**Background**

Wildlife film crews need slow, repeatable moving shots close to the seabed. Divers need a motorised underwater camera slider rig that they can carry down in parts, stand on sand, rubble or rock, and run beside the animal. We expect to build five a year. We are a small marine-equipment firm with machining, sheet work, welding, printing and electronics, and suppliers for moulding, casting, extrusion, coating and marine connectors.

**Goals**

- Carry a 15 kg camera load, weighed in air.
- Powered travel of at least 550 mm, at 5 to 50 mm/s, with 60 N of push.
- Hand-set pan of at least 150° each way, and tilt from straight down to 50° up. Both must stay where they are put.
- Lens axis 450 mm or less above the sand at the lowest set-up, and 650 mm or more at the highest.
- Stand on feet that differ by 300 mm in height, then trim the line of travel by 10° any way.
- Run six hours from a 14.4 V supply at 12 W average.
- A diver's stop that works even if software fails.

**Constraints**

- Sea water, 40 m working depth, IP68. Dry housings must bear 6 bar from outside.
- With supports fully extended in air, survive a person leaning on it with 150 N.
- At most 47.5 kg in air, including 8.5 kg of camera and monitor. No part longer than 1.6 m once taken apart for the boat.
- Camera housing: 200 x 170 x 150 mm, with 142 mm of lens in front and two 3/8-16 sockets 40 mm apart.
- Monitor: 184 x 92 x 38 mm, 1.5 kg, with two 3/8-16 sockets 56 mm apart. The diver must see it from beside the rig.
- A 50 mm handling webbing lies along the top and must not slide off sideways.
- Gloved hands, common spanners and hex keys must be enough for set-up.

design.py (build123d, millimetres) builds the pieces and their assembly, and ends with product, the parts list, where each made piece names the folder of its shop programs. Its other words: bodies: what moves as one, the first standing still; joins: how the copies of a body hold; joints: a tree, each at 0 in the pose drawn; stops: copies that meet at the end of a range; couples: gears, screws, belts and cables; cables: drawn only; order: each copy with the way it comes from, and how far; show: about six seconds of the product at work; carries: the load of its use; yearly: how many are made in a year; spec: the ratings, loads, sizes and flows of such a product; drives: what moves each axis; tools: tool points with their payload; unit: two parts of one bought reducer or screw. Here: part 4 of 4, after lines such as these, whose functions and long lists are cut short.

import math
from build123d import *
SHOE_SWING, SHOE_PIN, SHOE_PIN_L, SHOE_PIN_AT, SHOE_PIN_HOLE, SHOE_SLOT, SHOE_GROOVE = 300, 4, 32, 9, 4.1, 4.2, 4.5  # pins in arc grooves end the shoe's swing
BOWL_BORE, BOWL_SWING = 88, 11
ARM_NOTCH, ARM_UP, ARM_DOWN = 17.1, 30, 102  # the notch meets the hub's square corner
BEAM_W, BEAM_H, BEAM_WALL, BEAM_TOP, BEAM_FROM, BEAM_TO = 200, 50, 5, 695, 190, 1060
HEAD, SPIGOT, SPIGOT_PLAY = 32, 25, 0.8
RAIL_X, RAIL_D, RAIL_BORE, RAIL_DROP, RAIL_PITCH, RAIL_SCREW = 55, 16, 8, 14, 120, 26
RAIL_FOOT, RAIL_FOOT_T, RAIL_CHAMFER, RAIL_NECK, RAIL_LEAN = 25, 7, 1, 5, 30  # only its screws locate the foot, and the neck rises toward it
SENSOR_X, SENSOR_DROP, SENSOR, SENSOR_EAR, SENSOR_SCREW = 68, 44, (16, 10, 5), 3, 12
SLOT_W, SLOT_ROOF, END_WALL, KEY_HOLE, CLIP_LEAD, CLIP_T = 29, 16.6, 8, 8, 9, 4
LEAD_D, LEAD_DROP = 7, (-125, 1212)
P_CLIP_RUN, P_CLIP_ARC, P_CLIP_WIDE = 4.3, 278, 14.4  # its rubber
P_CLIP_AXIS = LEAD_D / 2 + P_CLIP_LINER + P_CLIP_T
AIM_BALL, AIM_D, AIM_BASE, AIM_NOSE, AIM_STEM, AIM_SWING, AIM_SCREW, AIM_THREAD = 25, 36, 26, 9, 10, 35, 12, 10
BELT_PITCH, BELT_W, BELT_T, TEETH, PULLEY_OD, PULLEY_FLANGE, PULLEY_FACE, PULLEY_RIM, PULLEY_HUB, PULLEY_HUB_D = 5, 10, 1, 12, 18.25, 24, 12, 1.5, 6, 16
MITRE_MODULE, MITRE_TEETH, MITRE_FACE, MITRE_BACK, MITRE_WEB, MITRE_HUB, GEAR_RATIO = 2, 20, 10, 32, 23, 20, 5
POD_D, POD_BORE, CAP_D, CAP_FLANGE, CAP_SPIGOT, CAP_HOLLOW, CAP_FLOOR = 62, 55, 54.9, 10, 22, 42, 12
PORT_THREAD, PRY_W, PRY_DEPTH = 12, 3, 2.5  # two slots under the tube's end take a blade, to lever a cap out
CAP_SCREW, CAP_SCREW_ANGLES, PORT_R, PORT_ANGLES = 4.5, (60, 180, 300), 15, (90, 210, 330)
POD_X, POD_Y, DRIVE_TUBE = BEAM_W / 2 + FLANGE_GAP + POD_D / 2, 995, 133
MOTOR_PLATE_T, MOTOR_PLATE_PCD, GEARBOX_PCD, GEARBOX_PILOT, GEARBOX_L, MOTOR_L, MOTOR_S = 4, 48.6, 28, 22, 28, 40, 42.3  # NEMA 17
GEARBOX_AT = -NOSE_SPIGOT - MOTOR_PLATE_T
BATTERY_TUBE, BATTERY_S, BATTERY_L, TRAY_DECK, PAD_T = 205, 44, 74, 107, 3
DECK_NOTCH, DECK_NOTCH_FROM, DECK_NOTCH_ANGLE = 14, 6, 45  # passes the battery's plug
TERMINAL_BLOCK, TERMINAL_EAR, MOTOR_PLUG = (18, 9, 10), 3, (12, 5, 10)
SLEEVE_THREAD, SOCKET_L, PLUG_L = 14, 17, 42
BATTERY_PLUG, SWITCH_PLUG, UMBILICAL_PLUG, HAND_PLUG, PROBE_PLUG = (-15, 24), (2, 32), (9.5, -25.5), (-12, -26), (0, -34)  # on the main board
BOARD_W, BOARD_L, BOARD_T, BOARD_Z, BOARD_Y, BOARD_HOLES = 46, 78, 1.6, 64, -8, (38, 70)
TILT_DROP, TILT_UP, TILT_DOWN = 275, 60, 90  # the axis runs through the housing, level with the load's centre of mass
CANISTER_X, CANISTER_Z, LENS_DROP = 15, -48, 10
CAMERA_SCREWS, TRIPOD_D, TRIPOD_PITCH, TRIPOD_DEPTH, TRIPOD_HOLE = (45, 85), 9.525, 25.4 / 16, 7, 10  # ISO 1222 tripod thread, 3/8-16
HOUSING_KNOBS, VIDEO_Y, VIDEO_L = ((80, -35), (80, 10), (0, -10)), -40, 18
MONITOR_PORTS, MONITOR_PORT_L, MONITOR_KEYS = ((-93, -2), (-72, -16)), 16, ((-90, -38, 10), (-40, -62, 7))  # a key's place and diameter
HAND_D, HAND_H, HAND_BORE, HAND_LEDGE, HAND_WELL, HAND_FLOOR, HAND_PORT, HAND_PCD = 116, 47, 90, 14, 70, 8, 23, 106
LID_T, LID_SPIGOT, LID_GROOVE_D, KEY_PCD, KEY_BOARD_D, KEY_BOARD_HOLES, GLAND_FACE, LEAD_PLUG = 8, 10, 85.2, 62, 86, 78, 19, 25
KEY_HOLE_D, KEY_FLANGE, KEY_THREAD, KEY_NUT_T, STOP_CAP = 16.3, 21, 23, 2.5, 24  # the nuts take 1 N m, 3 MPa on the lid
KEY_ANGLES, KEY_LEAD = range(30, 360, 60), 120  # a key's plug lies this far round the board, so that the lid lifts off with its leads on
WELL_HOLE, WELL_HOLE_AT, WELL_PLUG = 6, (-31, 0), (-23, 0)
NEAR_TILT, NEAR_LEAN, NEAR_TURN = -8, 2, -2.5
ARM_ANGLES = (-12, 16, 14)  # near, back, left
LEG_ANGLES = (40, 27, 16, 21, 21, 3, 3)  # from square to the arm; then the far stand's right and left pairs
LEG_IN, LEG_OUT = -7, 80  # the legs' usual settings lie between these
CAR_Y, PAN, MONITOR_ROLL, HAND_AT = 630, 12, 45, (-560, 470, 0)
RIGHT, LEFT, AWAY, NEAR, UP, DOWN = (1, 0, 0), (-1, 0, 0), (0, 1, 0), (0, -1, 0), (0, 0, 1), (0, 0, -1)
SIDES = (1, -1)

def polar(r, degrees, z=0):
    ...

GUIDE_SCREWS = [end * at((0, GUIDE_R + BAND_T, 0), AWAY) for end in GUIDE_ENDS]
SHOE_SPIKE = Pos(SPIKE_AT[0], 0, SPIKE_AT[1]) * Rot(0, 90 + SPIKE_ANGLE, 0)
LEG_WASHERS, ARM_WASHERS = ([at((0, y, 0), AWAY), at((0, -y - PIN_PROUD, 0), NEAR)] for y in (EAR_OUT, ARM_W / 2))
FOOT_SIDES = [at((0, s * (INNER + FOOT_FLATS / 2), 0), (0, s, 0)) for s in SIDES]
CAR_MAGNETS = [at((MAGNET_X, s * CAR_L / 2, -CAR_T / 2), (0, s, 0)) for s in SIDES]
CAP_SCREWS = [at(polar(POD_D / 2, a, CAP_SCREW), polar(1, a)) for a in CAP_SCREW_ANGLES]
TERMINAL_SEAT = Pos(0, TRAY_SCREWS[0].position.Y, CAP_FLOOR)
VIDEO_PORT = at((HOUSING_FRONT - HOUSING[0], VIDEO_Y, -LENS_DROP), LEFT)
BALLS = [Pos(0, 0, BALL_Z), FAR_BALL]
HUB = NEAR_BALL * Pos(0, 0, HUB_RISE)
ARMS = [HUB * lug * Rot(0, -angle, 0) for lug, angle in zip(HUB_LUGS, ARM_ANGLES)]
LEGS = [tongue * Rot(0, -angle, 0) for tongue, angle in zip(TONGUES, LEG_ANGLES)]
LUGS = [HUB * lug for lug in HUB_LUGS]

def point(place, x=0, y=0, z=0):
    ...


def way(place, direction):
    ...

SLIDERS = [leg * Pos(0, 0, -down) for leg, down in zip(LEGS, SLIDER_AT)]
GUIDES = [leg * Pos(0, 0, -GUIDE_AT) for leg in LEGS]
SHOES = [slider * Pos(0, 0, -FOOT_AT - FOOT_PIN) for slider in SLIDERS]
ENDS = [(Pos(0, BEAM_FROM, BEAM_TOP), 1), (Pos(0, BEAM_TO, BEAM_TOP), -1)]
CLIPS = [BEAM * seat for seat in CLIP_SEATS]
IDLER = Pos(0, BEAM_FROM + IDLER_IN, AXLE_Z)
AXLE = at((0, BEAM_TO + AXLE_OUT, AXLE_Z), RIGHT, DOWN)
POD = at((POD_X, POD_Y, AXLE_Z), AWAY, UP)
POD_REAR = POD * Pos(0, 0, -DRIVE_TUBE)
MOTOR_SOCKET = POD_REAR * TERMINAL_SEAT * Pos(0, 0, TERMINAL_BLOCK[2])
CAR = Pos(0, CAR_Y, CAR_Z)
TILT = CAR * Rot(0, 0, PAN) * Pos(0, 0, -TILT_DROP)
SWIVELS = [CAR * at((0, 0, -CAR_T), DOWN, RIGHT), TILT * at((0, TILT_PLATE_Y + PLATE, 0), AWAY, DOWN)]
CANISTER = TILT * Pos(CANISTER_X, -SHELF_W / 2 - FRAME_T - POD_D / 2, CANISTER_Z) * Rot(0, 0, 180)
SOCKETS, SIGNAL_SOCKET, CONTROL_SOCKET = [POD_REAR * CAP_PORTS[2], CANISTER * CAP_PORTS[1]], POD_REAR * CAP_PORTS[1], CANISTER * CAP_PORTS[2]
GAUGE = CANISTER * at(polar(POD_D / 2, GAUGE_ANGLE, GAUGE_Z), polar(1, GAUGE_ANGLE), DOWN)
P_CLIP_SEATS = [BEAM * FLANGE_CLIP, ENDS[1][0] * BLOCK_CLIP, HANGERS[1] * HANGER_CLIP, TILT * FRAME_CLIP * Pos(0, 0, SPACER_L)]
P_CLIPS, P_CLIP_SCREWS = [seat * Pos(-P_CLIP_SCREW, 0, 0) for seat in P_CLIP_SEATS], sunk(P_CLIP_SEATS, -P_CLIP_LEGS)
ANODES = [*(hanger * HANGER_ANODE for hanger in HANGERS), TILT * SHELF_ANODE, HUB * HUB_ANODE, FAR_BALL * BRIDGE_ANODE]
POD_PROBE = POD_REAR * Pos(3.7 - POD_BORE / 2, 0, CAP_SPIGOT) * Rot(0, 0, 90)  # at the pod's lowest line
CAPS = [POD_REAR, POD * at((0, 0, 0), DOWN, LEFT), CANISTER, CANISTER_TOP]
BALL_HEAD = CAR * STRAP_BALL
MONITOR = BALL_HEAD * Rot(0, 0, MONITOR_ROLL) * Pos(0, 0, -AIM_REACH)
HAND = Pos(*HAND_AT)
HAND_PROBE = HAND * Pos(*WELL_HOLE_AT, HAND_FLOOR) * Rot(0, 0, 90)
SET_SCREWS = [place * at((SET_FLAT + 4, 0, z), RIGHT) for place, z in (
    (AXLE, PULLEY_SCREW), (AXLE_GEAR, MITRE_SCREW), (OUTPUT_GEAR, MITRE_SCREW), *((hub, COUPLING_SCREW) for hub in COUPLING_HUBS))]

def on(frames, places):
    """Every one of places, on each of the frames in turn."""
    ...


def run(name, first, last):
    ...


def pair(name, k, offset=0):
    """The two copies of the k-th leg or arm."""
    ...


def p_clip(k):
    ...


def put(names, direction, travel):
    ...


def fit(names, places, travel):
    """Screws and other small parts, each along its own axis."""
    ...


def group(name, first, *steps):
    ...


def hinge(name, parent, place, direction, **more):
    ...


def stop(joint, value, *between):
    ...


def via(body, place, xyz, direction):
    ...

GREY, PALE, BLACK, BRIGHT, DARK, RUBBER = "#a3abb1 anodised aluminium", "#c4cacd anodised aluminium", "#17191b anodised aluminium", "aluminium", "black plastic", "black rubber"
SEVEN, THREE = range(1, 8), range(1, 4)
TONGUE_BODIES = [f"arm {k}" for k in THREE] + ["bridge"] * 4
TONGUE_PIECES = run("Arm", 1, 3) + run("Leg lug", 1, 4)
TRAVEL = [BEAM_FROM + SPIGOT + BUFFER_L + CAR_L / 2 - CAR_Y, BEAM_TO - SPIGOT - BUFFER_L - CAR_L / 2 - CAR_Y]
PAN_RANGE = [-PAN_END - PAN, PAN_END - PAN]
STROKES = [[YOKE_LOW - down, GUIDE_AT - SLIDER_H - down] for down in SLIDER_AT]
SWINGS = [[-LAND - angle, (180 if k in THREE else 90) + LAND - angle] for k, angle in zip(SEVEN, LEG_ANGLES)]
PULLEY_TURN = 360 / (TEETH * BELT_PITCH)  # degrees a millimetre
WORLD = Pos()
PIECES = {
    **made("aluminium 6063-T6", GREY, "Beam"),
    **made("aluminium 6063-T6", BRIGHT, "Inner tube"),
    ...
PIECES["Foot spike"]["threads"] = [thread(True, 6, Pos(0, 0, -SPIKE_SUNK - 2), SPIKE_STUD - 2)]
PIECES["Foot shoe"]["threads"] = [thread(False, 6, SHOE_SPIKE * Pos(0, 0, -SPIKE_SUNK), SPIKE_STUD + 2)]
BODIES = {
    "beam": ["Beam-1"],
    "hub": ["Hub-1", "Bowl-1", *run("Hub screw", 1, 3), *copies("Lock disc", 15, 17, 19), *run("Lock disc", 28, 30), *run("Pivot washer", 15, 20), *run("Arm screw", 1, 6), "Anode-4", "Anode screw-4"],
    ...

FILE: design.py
JOINS = [
    *([f"{name}-{k}", host, how] for k in (1, 2) for name, host, how in (
        ("Bush", "Drive block-1", "press"), ("Shaft seal", "Drive cap-1", "press"), ("Bearing inner ring", "Output shaft-1", "press"), ("Magnet", "Carriage plate-1", "glue"))),
    ["Swivel bush-1", "Yoke bar-1", "press"], ["Swivel bush-2", "Cheek-1", "press"],
    ["Idler pin-1", "Tension fork-1", "press"], ["Dowel-1", "Carriage plate-1", "press"], ["Tilt stop-1", "Tilt plate-1", "press"],
    ["Shaft circlip-1", "Output shaft-1", "snap"], ["Bore circlip-1", "Drive cap-1", "snap"],
    ["Pan stop-1", "Carriage plate-1", "press"], ["Pan pin-1", "Yoke bar-1", "press"],
    *([pin, f"Swivel hub-{k}", "press"] for k in (1, 2) for pin in pair("Washer pin", k)),
    *([disc, host, "press"] for k in SEVEN for disc, host in zip(pair("Lock disc", k), (TONGUE_PIECES[k - 1], f"Leg yoke-{k}"))),
    *([disc, host, "press"] for k in THREE for disc, host in zip(pair("Lock disc", k, 14), ("Hub-1", f"Arm-{k}"))),
    *([disc, host, "press"] for disc, host in zip(run("Lock disc", 21, 30), TONGUE_PIECES + 3 * ["Hub-1"])),
    ["Motor plug-1", "Pod terminals-1", "press"], ["Depth gauge-1", "Battery tube-1", "glue"],
    ["Leak probe-1", "Pod cap-1", "glue"], ["Leak probe-2", "Tray-1", "glue"], ["Leak probe-3", "Hand case-1", "glue"],
]


def swung_out(*legs):
    return {f"leg {k}": LEG_OUT - LEG_ANGLES[k - 1] for k in legs}


def raised(*arms):
    return {**{f"arm {k}": ARM_UP - ARM_ANGLES[k - 1] for k in arms}, **swung_out(*arms)}


def drawn_in(*legs):
    return {f"shin {k}": STROKES[k - 1][0] for k in legs}


# A leg is taken off the sand before it is set: drawn in to swing it, swung out to lengthen it.
# A leveller tilts until its stud meets the bowl, 11 degrees any way; the near one, set off centre, is given half of that to lean
LEVELS = [{"tilt": [-BOWL_SWING - NEAR_TILT, BOWL_SWING - NEAR_TILT], "lean": [-BOWL_SWING / 2, BOWL_SWING / 2], "turn": [-180, 180]},
          {"tilt": [-BOWL_SWING, BOWL_SWING], "lean": [-BOWL_SWING, BOWL_SWING], "turn": [-15, 24]}]  # the far stand turns until a leg meets the drive block or the hanger
PARKED = {"slide": 200}  # the monitor is run out of the way before an arm folds down
CLEAR_OF_BEAM = {**PARKED, **raised(1, 3), **drawn_in(2), "hub.turn": 85}  # for the back arm and its leg
JOINTS = [
    {"name": "slide", "type": "slide", "on": "beam", "moves": "slide", "at": point(CAR), "axis": AWAY, "range": TRAVEL},
    hinge("pan", "slide", CAR, UP, range=PAN_RANGE, holds_by=["Friction washer-1", "Yoke bar-1"], after={"hub.turn": 30}),
    hinge("tilt", "pan", TILT, AWAY, range=[-TILT_UP, TILT_DOWN], holds_by=["Friction washer-2", "Cheek-1"]),  # at the upper stop the lens passes under beam, drive pod and monitor arm
    {"name": "monitor", "type": "ball", "on": "slide", "moves": "monitor", "at": point(BALL_HEAD), "axis": way(BALL_HEAD, UP), "holds_by": ["Ball head-1", "Head ball-1"],
     "range": {"tilt": [-AIM_SWING, AIM_SWING], "lean": [-AIM_SWING, AIM_SWING], "turn": [-180, 180]}},
    hinge("idler", "beam", IDLER, RIGHT),
    hinge("cross shaft", "beam", AXLE, UP),
    hinge("output shaft", "beam", POD, UP),
    hinge("rotor", "beam", POD, UP),
    *({"name": body, "type": "ball", "on": "beam", "moves": body, "at": point(ball), "axis": UP, "range": level, "holds_by": [f"Bowl-{k}", f"Bowl cup-{k}"], "after": first}
      for k, body, ball, level, first in zip((1, 2), ("hub", "bridge"), BALLS, LEVELS, (raised(*THREE), swung_out(4, 5, 6, 7)))),
    *(hinge(f"arm {k}", "hub", arm, NEAR, range=[-ARM_DOWN - angle, ARM_UP - angle], holds_by=pair("Lock disc", k, 14), after={**drawn_in(k), f"leg {k}": LEG_IN - LEG_ANGLES[k - 1], **first})
      for k, arm, angle, first in zip(THREE, ARMS, ARM_ANGLES, ({}, CLEAR_OF_BEAM, PARKED))),
    *(hinge(f"leg {k}", body, leg, NEAR, range=swing, holds_by=pair("Lock disc", k), after={**drawn_in(k), **first})
      for k, body, leg, swing, first in zip(SEVEN, TONGUE_BODIES, LEGS, SWINGS, ({}, CLEAR_OF_BEAM, {}, *map(swung_out, (6, 7, 4, 5))))),
    *({"name": f"shin {k}", "type": "slide", "on": f"leg {k}", "moves": f"shin {k}", "at": point(slider), "axis": way(slider, DOWN), "range": stroke,
       "holds_by": [f"Slider back-{k}", f"Outer tube-{2 * k}"], "after": swung_out(k)} for k, slider, stroke in zip(SEVEN, SLIDERS, STROKES)),
    *(hinge(f"shoe {k}", f"shin {k}", shoe, AWAY, range=[-SHOE_SWING, 0], holds_by=[f"Foot socket-{2 * k}", f"Foot shoe-{k}"], after={**swung_out(k), f"shin {k}": 100}) for k, shoe in zip(SEVEN, SHOES)),
]

STOPS = [
    stop("slide", TRAVEL[0], "Carriage plate-1", "Buffer-1"), stop("slide", TRAVEL[1], "Carriage plate-1", "Buffer-3"),
    *(stop("pan", end, "Pan pin-1", "Pan stop-1") for end in PAN_RANGE),
    *(stop(f"shoe {k}", end, f"Foot shoe-{k}", f"Foot pin-{2 * k}") for k in SEVEN for end in (-SHOE_SWING, 0)),
    *(stop("tilt", end, "Tilt stop-1", "Cheek-1") for end in (-TILT_UP, TILT_DOWN)),
    *(stop(f"arm {k}", end - angle, f"Arm-{k}", "Hub-1") for k, angle in zip(THREE, ARM_ANGLES) for end in (-ARM_DOWN, ARM_UP)),
    *(stop(f"leg {k}", end, f"Leg yoke-{k}", tongue) for k, tongue, swing in zip(SEVEN, TONGUE_PIECES, SWINGS) for end in swing),
    *(stop(f"shin {k}", end, f"Slider front-{k}", f"{piece}-{k}") for k, stroke in zip(SEVEN, STROKES) for end, piece in zip(stroke, ("Leg yoke", "Leg guide"))),
]


def build_leg(k):
    leg, slider, shoe = LEGS[k - 1], SLIDERS[k - 1], SHOES[k - 1]
    down, out, inward, side, other = (way(leg, direction) for direction in (DOWN, RIGHT, LEFT, AWAY, NEAR))
    return group(
        f"whole leg {k}", f"Leg yoke-{k}", put(f"Lock disc-{2 * k}", other, 15), put(f"Sliding disc-{k}", side, 15), put(pair("Outer tube", k), down, 40), put(pair("Tube screw", k), out, 20),
        group(f"inner pair {k}", f"Slider front-{k}", put(pair("Inner tube", k), inward, 30), put(run("Tube screw", 25 + 4 * k, 28 + 4 * k), out, 20),
              put(f"Slider washer-{k}", out, 10), put(f"Slider bolt-{k}", out, 70)),
        put(f"@inner pair {k}", out, 80), put(f"Slider back-{k}", inward, 50), put(f"Small knob-{k}", inward, 40),
        put(f"Leg guide-{k}", down, 650), *(step for names in (pair("Guide band", k), pair("Tube screw", k, 14)) for step in fit(names, on([GUIDES[k - 1]], GUIDE_SCREWS), 20)),
        put(pair("Tube plug", k), down, 30), put(pair("Foot socket", k), down, 50),
        group(f"spiked shoe {k}", f"Foot shoe-{k}", *fit([f"Foot spike-{k}"], [shoe * SHOE_SPIKE], 20)),
        put(f"@spiked shoe {k}", out, 80), *fit(pair("Foot pin", k), on([shoe], FOOT_SIDES), 35), *fit(pair("Foot washer", k), on([shoe], FOOT_SIDES), 10), put(f"Foot bolt-{k}", side, 110), put(f"Foot nut-{k}", other, 20))


def hang_leg(k):
    leg = LEGS[k - 1]
    side, other = way(leg, AWAY), way(leg, NEAR)
    return [build_leg(k), put(f"Lock disc-{2 * k - 1}", side, 15), put(f"Lock disc-{20 + k}", other, 15), put(f"@whole leg {k}", way(leg, DOWN), 40),
            *fit(pair("Pivot washer", k), on([leg], LEG_WASHERS), 10), put(f"Leg bolt-{k}", side, 170), put(f"Leg nut-{k}", other, 30)]


def hang_arm(k):
    arm, sides = ARMS[k - 1], on([LUGS[k - 1]], ARM_WASHERS)
    side, other = way(arm, AWAY), way(arm, NEAR)
    return [put(f"Lock disc-{13 + 2 * k}", side, 15), put(f"Lock disc-{27 + k}", other, 15),
            group(f"toothed arm {k}", f"Arm-{k}", put(f"Lock disc-{14 + 2 * k}", other, 15), put(f"Sliding disc-{7 + k}", side, 15)),
            put(f"@toothed arm {k}", way(arm, RIGHT), 40), *fit(pair("Pivot washer", k, 14), sides, 10), *fit(pair("Arm screw", k), sides, 45)]


def seal_cap(k):
    return put(pair("Cap O-ring", k), way(CAPS[k - 1], UP), 30)


def screw_cap(k):
    return fit(run("Screw M3x8", 3 * k - 2, 3 * k), on([CAPS[k - 1]], CAP_SCREWS), 12)


def set_screw(k):
    return put(f"Hub set screw-{k}", way(SET_SCREWS[k - 1], UP), 8)


def pinned_hub(k):
    out = way(SWIVELS[k - 1], UP)
    return [group(f"pinned hub {k}", f"Swivel hub-{k}", put(pair("Washer pin", k), out, 15)), put(f"@pinned hub {k}", out, 25)]


def mount_swivel(k, moving):
    stack = (f"Friction washer-{k}", moving, f"Slip washer-{k}", f"Swivel washer-{k}", *pair("Disc spring", k), f"Large knob-{k + 2}", f"Safety nut-{k}")
    return [put(name, way(SWIVELS[k - 1], UP), 85) for name in stack]


ORDER = [
    {"put": ["Beam-1"]}, put("Top shoe-1", UP, 20), put(run("Rail screw", 11, 12), UP, 30),
    group("drive end", "Drive block-1", put("Bush-1", LEFT, 11), put("Bush-2", RIGHT, 11), put("Drive pulley-1", DOWN, 50), put("Mitre gear-1", DOWN, 60), put("Cross shaft-1", RIGHT, 180),
          set_screw(1), set_screw(2), put(run("Buffer", 3, 4), NEAR, 15), put("Limit sensor-2", NEAR, 30), put(run("Screw M3x8", 21, 22), NEAR, 12)),
    put("@drive end", AWAY, 60), put("Far hanger-1", UP, 20), put(run("Hanger screw", 5, 8), UP, 30),
    group("drive pod", "Drive cap-1",
          group("spindle", "Output shaft-1", *(put([f"Bearing inner ring-{k}", f"Bearing outer ring-{k}"], AWAY, 60) for k in (1, 2)), put("Shaft circlip-1", AWAY, 50), put("Coupling hub-1", NEAR, 15), set_screw(4)),
          put("@spindle", NEAR, 120), put("Bore circlip-1", NEAR, 60), put("Shaft seal-1", AWAY, 40), put("Shaft seal-2", AWAY, 40), put("Mitre wheel-1", AWAY, 25), set_screw(3), put("Coupling disc-1", NEAR, 30),
          group("gear motor", ["Motor stator-1", "Motor rotor-1", "Gearbox case-1", "Gearbox output-1", "Gearbox sun-1"], put("Motor plate-1", AWAY, 30),
                put(run("Screw M3x8", 13, 16), AWAY, 12), put("Coupling hub-2", AWAY, 15), set_screw(5)),
          put("@gear motor", NEAR, 30), put(run("Motor plate screw", 1, 4), NEAR, 90), {**seal_cap(2), "travel": 120}, put("Drive tube-1", NEAR, 130), *screw_cap(2),
          group("rear cap", "Pod cap-1", seal_cap(1), put("Leak probe-1", AWAY, 20), put(["Signal socket-1", "Bulkhead socket-1", "Relief valve-1"], NEAR, 15),
                put("Pod terminals-1", AWAY, 20), put(run("Screw M3x8", 27, 28), AWAY, 20), put("Motor plug-1", AWAY, 10)),
          put("@rear cap", NEAR, 30), *screw_cap(1)),
    put("@drive pod", NEAR, 50), put(run("Nose set screw", 1, 2), UP, 20), put("Pod shim-1", UP, 40), put("Stay screw-1", LEFT, 16), put(p_clip(1), LEFT, 15), put("P-clip screw-1", LEFT, 15),
    put("Gear guard-1", DOWN, 10), put(run("Screw M3x8", 23, 24), DOWN, 12), put(p_clip(2), DOWN, 15), put(p_clip(3), DOWN, 15), put(run("P-clip screw", 2, 3), DOWN, 15),
    put(run("Rail", 1, 2), NEAR, 870), put(run("Rail screw", 1, 10), DOWN, 50), put(run("Cable clip", 1, 4), DOWN, 50), put(run("Clip screw", 1, 4), DOWN, 50),
    group("carriage", "Carriage plate-1", *fit(run("Magnet", 1, 2), on([CAR], CAR_MAGNETS), 10), put(["Dowel-1", "Pan stop-1"], DOWN, 35), *pinned_hub(1), put("Swivel screw-1", UP, 105),
          *(group(f"lined block {k}", f"Bearing block-{k}", put(liner, AWAY, 35), put(f"Liner screw-{k}", DOWN, 15)) for k, liner in enumerate(run("Fixed liner", 1, 2) + run("Floating liner", 1, 2), 1)),
          *(put(f"@lined block {k}", UP, 20) for k in range(1, 5)), put(run("Block screw", 1, 8), DOWN, 25), put("Thumb lock-1", DOWN, 35)),
    put("@carriage", NEAR, 550),
    group("tensioner", "Tension fork-1", put("Idler-1", AWAY, 30), put("Idler pin-1", RIGHT, 35)),
    group("idler end", "Idler block-1", put("@tensioner", DOWN, 40), put("Jam nut-1", DOWN, 40), put("Jack screw-1", NEAR, 30), put(run("Buffer", 1, 2), AWAY, 15), put("Limit sensor-1", AWAY, 30),
          put(run("Screw M3x8", 19, 20), AWAY, 12)),
    put("@idler end", NEAR, 40), put("Near hanger-1", UP, 20), put(run("Hanger screw", 1, 4), UP, 30), {"put": ["Belt-1"], "in_place": "threaded"},
    *({"put": [f"Belt clamp-{k}"], "path": [[0, 0, 3], [0, 35 * side, 0], [23, 0, 0], [0, 0, -60]]} for k, side in enumerate(SIDES, 1)), put(run("Screw M4x16", 4, 7), DOWN, 25),
    put(run("Anode", 1, 2), DOWN, 15), put(run("Anode screw", 1, 2), DOWN, 25), put(run("Leveller stud", 1, 2), DOWN, 180), put(run("Half ball", 1, 2), UP, 170),
    group("near stand", "Hub-1", put("Bowl-1", way(HUB, UP), 20), put(run("Hub screw", 1, 3), way(HUB, DOWN), 35), *fit(["Anode-4", "Anode screw-4"], 2 * ANODES[3:4], 25),
          *(step for k in THREE for step in hang_arm(k) + hang_leg(k))),
    group("far stand", "Bridge plate-1", put("Bowl-2", UP, 20), put(run("Screw M4x16", 1, 3), DOWN, 25),
          put("Bowl collar-1", DOWN, 20), put(run("Collar screw", 1, 4), UP, 25), put("Anode-5", DOWN, 15), put("Anode screw-5", DOWN, 25),
          *(step for k in range(4, 8) for step in (group(f"lugged leg {k}", f"Leg lug-{k - 3}", *hang_leg(k)), put(f"@lugged leg {k}", DOWN, 20))), put(run("Lug screw", 1, 8), UP, 30)),
    put("@near stand", UP, 150), put("@far stand", UP, 150), put(run("Bowl cup", 1, 2), UP, 100), put(run("Pivot washer", 21, 22), UP, 60), put(run("Large knob", 1, 2), UP, 60),
    put("Monitor arm-1", DOWN, 20), put(run("Monitor arm screw", 1, 2), DOWN, 25),
    group("aimed monitor", ["Monitor-1", *run("Monitor socket", 1, 2)], put(["Ball head-1", "Head ball-1"], way(MONITOR, UP), 20), put(run("Camera screw", 3, 4), way(MONITOR, UP), 65)),
    put("@aimed monitor", way(MONITOR, DOWN), 20), put(run("Ball head screw", 1, 2), way(MONITOR, UP), 20),
    group("battery pod", "Pod cap-2", seal_cap(3), put(["Bulkhead socket-2", "Control socket-1", "Power switch-1"], DOWN, 15),
          group("loaded tray", "Tray-1", put("Leak probe-2", way(CANISTER, AWAY), 30)), put("@loaded tray", UP, 20), put(run("Screw M3x8", 17, 18), UP, 130),
          put("Main board-1", way(CANISTER, AWAY), 40), put(run("Board screw", 1, 4), way(CANISTER, AWAY), 12), put("Battery-1", UP, 40), put("Battery tube-1", UP, 190), *screw_cap(3),
          put("Battery pad-1", UP, 30), group("top cap", "Blind cap-1", seal_cap(4), put("Relief valve-2", UP, 15)), put("@top cap", UP, 30), *screw_cap(4),
          put(["Depth gauge-1", "Gauge dial-1"], way(GAUGE, UP), 15)),
    group("yoke", "Yoke bar-1", put(["Swivel bush-1", "Pan pin-1"], UP, 25), put("Cheek-1", DOWN, 20), put("Swivel bush-2", way(TILT, NEAR), 25), put(run("Yoke screw", 1, 5), UP, 25)),
    group("hanger", "Tilt plate-1", put("Tilt stop-1", way(TILT, AWAY), 35), *pinned_hub(2), put("Swivel screw-2", way(TILT, NEAR), 105),
          put("Shelf-1", UP, 20), put(run("Yoke screw", 6, 10), UP, 25), put("Anode-3", DOWN, 15), put("Anode screw-3", DOWN, 25),
          put("Pod frame-1", way(TILT, NEAR), 20), put(run("Frame screw", 1, 3), way(TILT, NEAR), 25), put("@battery pod", way(TILT, NEAR), 20), put(run("Pod screw", 1, 2), way(TILT, AWAY), 15),
          *mount_swivel(2, "@yoke")),
    *mount_swivel(1, "@hanger"),
    group("hand control", "Hand case-1", put("Penetrator-1", RIGHT, 15), put("Relief valve-3", LEFT, 15), put("Leak probe-3", UP, 40), put("Key board-1", UP, 35), put(run("Screw M3x8", 25, 26), UP, 35),
          group("keyed lid", "Hand lid-1", put("Lid O-ring-1", DOWN, 15), put([*run("Key", 1, 5), "Stop button-1"], UP, 30), put(run("Key nut", 1, 6), DOWN, 15)),
          put("@keyed lid", UP, 20), put("Lid cushion-1", UP, 25), put("Lid ring-1", UP, 30), put(run("Lid screw", 1, 6), UP, 25)),
    put("@hand control", UP, 50), put("Camera housing-1", DOWN, 20), put(run("Camera screw", 1, 2), UP, 25),
    *fit([*run("Wet-mate plug", 1, 2), "Signal plug-1", "Control plug-1"], [*SOCKETS, SIGNAL_SOCKET, CONTROL_SOCKET], 20),
    *fit(["Clip spacer-1", p_clip(4), "Spacer screw-1"], 3 * P_CLIP_SEATS[3:], 30),
]


def limit_lead(k, aside, *clips):
    """From a sensor it lies in open clips along the right rail, and passes under the beam's flange to the plug that both sensors share."""
    end, w = ENDS[k]
    x, z = RAIL_X + RAIL_SCREW + CLIP_LEAD, BEAM_TOP - BEAM_WALL - RAIL_FOOT_T - CLIP_T
    turn, under = POD_Y - DRIVE_TUBE - CAP_FLANGE - PLUG_L - 24 - 2 * aside, BEAM_TOP - BEAM_H - 3
    start = [((SENSOR_X, w * (SPIGOT + 2.5), SENSOR[1] / 2 - SENSOR_DROP), UP), ((SENSOR_X + 10, w * (SPIGOT + 2.5), -28), RIGHT), ((x, w * (SPIGOT + 16), -22), (0, w, 0.4))]
    outside = [((x, turn - w * 22, z), (0, w, 0)), ((x - 3, turn, z - 24), DOWN), ((x + 9, turn, under), RIGHT)]
    return cable(3, RUBBER, *(via("beam", end, *p) for p in start), *(via("beam", clip, (CLIP_LEAD, -w * y, CLIP_T), (0, -w, 0)) for clip in clips for y in (-8, 8)),
                 *(via("beam", WORLD, *p) for p in outside), via("beam", SIGNAL_SOCKET, (0, -aside, PLUG_L), DOWN))


def clipped(body, k, side):
    """The umbilical's way through the k-th P-clip, along side x its Y."""
    return [via(body, P_CLIPS[k - 1], (0, side * end * P_CLIP_WIDE / 2, P_CLIP_AXIS), (0, side, 0)) for end in (-1, 1)]


def cable(d, finish, *through):
    return {"d": d, "finish": finish, "through": list(through)}


def leads(body, place, d, pitch, *points):
    """A red and a black wire, side by side."""
    return [cable(d, finish, *(via(body, place * Pos(side * pitch / 2, 0, 0), *p) for p in points)) for side, finish in zip(SIDES, ("red plastic", DARK))]


def on_board(plug, above=0):
    """A plug of the main board, in the battery pod's coordinates."""
    return -plug[0], BOARD_Y + BOARD_T + above, BOARD_Z + plug[1]


def key_leads(angle, cores):
    """From a key's tail round the case to its plug on the key board, side by side."""
    top, plug = HAND_H + LID_T - KEY_THREAD, HAND * Pos(*polar(KEY_PCD / 2, angle + KEY_LEAD, HAND_LEDGE + BOARD_T))
    bends = [(0, 0, top), (2, 15, top - 3), (6, 60, top - 3), (2, 100, top - 4)]
    return [cable(1.2, finish, *(via("beam", HAND, polar(KEY_PCD / 2 + out + aside, angle + turn, z), polar(1, angle + turn + 90) if out else DOWN) for out, turn, z in bends),
                  via("beam", plug, (aside, 0, 0), DOWN))
            for aside, finish in zip((SIGNAL_PITCH * (k - (cores - 1) / 2) for k in range(cores)), ("red plastic", DARK, "white plastic"))]

def pod_pigtail(angle):
    """From a bulkhead socket's tail to the terminal block on the same cap."""
    x, y, _ = polar(PORT_R, angle)
    side = TERMINAL_SEAT.position.Y - TERMINAL_BLOCK[1] / 2
    return cable(PIGTAIL_D, "grey plastic", *(via("beam", POD_REAR, *p) for p in (((x, y, PORT_THREAD - CAP_FLANGE), UP), ((x, y, CAP_FLOOR - 1), UP), ((x / 2, side, CAP_FLOOR + 7), AWAY))))


def pigtail(angle, plug):
    """From a bulkhead socket's tail round the board's edge."""
    x, y, _ = polar(PORT_R, angle)
    return cable(PIGTAIL_D, "grey plastic", *(via("tilt", CANISTER, *p) for p in (((x, y, PORT_THREAD - CAP_FLANGE), UP), ((x, y, 13), UP), ((x, y + 9, 22), AWAY), (on_board(plug, 8), NEAR), (on_board(plug), NEAR))))


MOTOR_BACK = DRIVE_TUBE + GEARBOX_AT - GEARBOX_L - MOTOR_L  # from the rear cap's flange
JACKET, POWER_PITCH, SIGNAL_PITCH = "#d9dcd2 rubber", 3.96, 2
BATTERY_LEAD = (polar(PORT_R + 1, DECK_NOTCH_ANGLE, TRAY_DECK), DOWN), (on_board(BATTERY_PLUG, 6), NEAR), (on_board(BATTERY_PLUG), NEAR)
PIGTAIL_D = 4.5  # a socket's loose leads in their sleeve

# Rails: 14.4 V from the pack (J1, 5 A fuse F1, power switch on J2); the 14.4 V motor rail behind relay K1, 2 A; 5 V, 0.1 A from regulator U2, for both boards.
# The hand lead's two feeds bear a dead short: its 5 V passes the 0.1 A load switch U3, its stop feed the 30 mA limiter Q3. U1 switches both off when the lead is cut or pulled.
# Charging: with the pod shut, a 16.8 V 1.5 A charger takes the hand lead's place on the control socket; J4, diode D2, fuse, pack. The pack's thermistor has a pole of its own.
# Stepper: driver A1, set to 1.2 A rms and 1.7 A peak a phase, which reports a stall to U1; J3, four 0.5 mm2 cores of the umbilical, pod terminals, motor plug.
# Limit sensors, by their four-pole plug, and the drive pod's leak probe: pod terminals, the other four cores, J3, inputs of U1. The battery pod's leak probe: J5.
# Hand control: its own controller reads the five keys and its leak probe, and drives the display, three lamps (on, battery, leak) and the buzzer; a checked serial link on the hand lead, J4.
# Stop button: hand lead, J4, in series with K1's coil, which it also shorts, so that it, or a pulled lead, cuts the motor rail without software.
# K1 holds itself from the motor rail: once dropped it stays off until the run key is pressed anew. U1 sees the stop, and homes before the next run.
# Monitor: fed by the camera through the video lead.
# The umbilical is 2.7 m long; its loop on the sand is the slack for the slide and the pan.
# The hand lead is 3 m long; only its direct run is drawn
CABLES = [
    cable(LEAD_D, JACKET, via("tilt", SOCKETS[1], (0, 0, PLUG_L), UP), *clipped("tilt", 4, 1), via("tilt", WORLD, (20, 462, 195), (-0.8, 0, -0.6)), *(via("beam", WORLD, *p) for p in (
        ((-110, 450, 60), (-0.4, -0.2, -0.9)), ((-60, 400, 4), (1, -0.1, 0)), ((111, 496, 4), (0.5, 0.85, 0)), ((140, 700, 4), (-0.1, 1, 0)),
        ((-75, 1120, 4), (-0.5, 0.85, 0)), ((*LEAD_DROP, 110), UP), ((*LEAD_DROP, 600), UP))),
          *clipped("beam", 3, -1), via("beam", WORLD, (48, 1102, 641), (0.7, -0.7, -0.2)), *clipped("beam", 2, 1), via("beam", WORLD, (84, 1020, 638), (0.05, -1, 0)), *clipped("beam", 1, -1),
          *(via("beam", WORLD, *p) for p in (((93, 790, 634), (0.2, -1, 0)), ((114, 768, 650), (0.55, 0, 0.85)))), via("beam", SOCKETS[0], (0, 0, PLUG_L), DOWN)),
    cable(5, JACKET, via("tilt", CONTROL_SOCKET, (0, 0, PLUG_L), UP), via("tilt", WORLD, (-30, 425, 225), LEFT), via("beam", WORLD, (-202, 420, 355), LEFT),
          via("beam", WORLD, (-359, 420, 200), (-0.4, 0.1, -0.9)), *(via("beam", HAND, (x, 0, HAND_PORT), LEFT) for x in (HAND_D / 2 + 40, HAND_D / 2, HAND_BORE / 2 - 7)),
          via("beam", HAND, (LEAD_PLUG, 0, HAND_LEDGE + BOARD_T + 2.5), (-0.9, 0, -0.4))),
    cable(6, RUBBER, via("tilt", TILT * VIDEO_PORT, (0, 0, VIDEO_L), UP), via("tilt", TILT, (-150, -110, -LENS_DROP - 40), NEAR),
          *(via("slide", WORLD, *p) for p in (  # a loop of slack for the pan
              ((-120, 420, 270), NEAR), ((-115, 365, 325), UP), ((-110, 420, 380), AWAY), ((-105, 475, 325), DOWN), ((-90, 420, 270), NEAR), ((40, 330, 270), (0.8, -0.6, 0.2)))),
          via("slide", MONITOR, (-110, -100, 30), (-0.2, 0.9, 0.4)), *(via("monitor", MONITOR, *p) for p in (((-100, -30, 48), (0.25, 1, 0)), ((*MONITOR_PORTS[0], MONITOR_PORT_L), DOWN)))),
    limit_lead(0, 1.7, *CLIPS[:3]),
    limit_lead(1, -1.7, CLIPS[3]),
    *(pod_pigtail(angle) for angle in PORT_ANGLES[1:]),
    pigtail(PORT_ANGLES[1], UMBILICAL_PLUG),
    pigtail(PORT_ANGLES[2], HAND_PLUG),
    cable(3, "grey plastic", *(via("beam", POD_REAR, *p) for p in (  # the motor's four leads in a sleeve, with a turn of slack, so that the cap comes out with them on
        (polar(18, 300, MOTOR_BACK), polar(1, 30, -0.5)), *((polar(20, a, MOTOR_BACK - 3), polar(1, a + 90)) for a in range(345, 620, 45)), ((10, -6, MOTOR_BACK - 7), AWAY))),
          via("beam", MOTOR_SOCKET, (MOTOR_PLUG[0] / 2, 0, 3), LEFT)),
    *leads("beam", POD_PROBE, 1, SIGNAL_PITCH, ((0, 0, 3), NEAR), ((TERMINAL_SEAT.position.Y, TERMINAL_BLOCK[0] / 2 + 3.7 - POD_BORE / 2, -2), NEAR)),
    *leads("tilt", CANISTER, 1.8, 2 * POWER_PITCH, *BATTERY_LEAD),
    cable(1, "white plastic", *(via("tilt", CANISTER, *p) for p in BATTERY_LEAD)),  # the thermistor's
    *leads("tilt", CANISTER, 1.8, POWER_PITCH, ((0, PORT_R, PORT_THREAD - CAP_FLANGE), UP), ((0, PORT_R, 80), UP), (on_board(SWITCH_PLUG, 9), NEAR), (on_board(SWITCH_PLUG), NEAR)),
    *leads("tilt", CANISTER, 1, SIGNAL_PITCH, ((0, 0, CAP_FLOOR + 6), UP), (on_board(PROBE_PLUG), NEAR)),
    *(lead for angle, cores in zip(KEY_ANGLES, (3, 2, 2, 2, 2, 2)) for lead in key_leads(angle, cores)),
    *leads("beam", HAND_PROBE, 1, SIGNAL_PITCH, ((0, 0, 3), UP), ((0, 0, 12), UP), ((0, WELL_HOLE_AT[0] - WELL_PLUG[0], HAND_LEDGE + BOARD_T - HAND_FLOOR), DOWN)),
]

product = {
    "name": "Underwater camera slider rig",
    "yearly": 5,
    "pieces": PIECES,
    "bodies": BODIES,
    "joins": JOINS,
    "joints": JOINTS,
    "stops": STOPS,
    "couples": [
        {"follows": "cross shaft", "drive": "slide", "ratio": PULLEY_TURN, "between": ["Drive pulley-1", "Belt clamp-1"], "belt": "Belt-1"},
        {"follows": "idler", "drive": "cross shaft", "between": ["Idler-1", "Drive pulley-1"], "belt": "Belt-1"},
        {"follows": "output shaft", "drive": "cross shaft", "ratio": -1, "between": ["Mitre wheel-1", "Mitre gear-1"]},
        {"follows": "rotor", "drive": "output shaft", "ratio": GEAR_RATIO, "between": ["Gearbox sun-1", "Gearbox output-1"], "unit": True}],
    # 0.3 N m at the driver's current gives 123 N in the belt, of which bushes and idler take 29
    "drives": [{"joint": "slide", "by": ["Motor stator-1", "Motor rotor-1"], "rated": 60, "peak": 94, "speed": 50}],
    "tools": [{"on": "Shelf-1", "at": point(TILT, CAMERA_SCREWS[0], 0, -LENS_DROP), "payload_kg": 15}],
    "cables": CABLES,
    "order": ORDER,
    "show": [
        {"move": {"monitor.turn": -MONITOR_ROLL}, "seconds": 0.6},
        {"move": {"slide": -300}, "seconds": 1.2},
        {"move": {"slide": 300, "tilt": 25}, "seconds": 2.4},
        {"move": {"slide": 100, "pan": -45, "tilt": -15}, "seconds": 1.2},
        {"move": {"slide": 0, "pan": 0, "tilt": 0, "monitor.turn": 0}, "seconds": 1}],
    "spec": {
        "grams": 47500,
        "volts": 14.4, "watts": 12, "ip": 68, "run_hours": 6,
        "work": [{"drive": "rotor", "by": "motor", "out": "slide", "travel": TEETH * BELT_PITCH / GEAR_RATIO, "newtons": 60, "rated": 300}],
        "loads": [{"in": f"{name}-1", "bar": 6} for name in ("Drive tube", "Battery tube", "Hand case")]},  # the pressure is on the outside
    "carries": [{"on": ["Shelf-1"], "newtons": 150}],
}
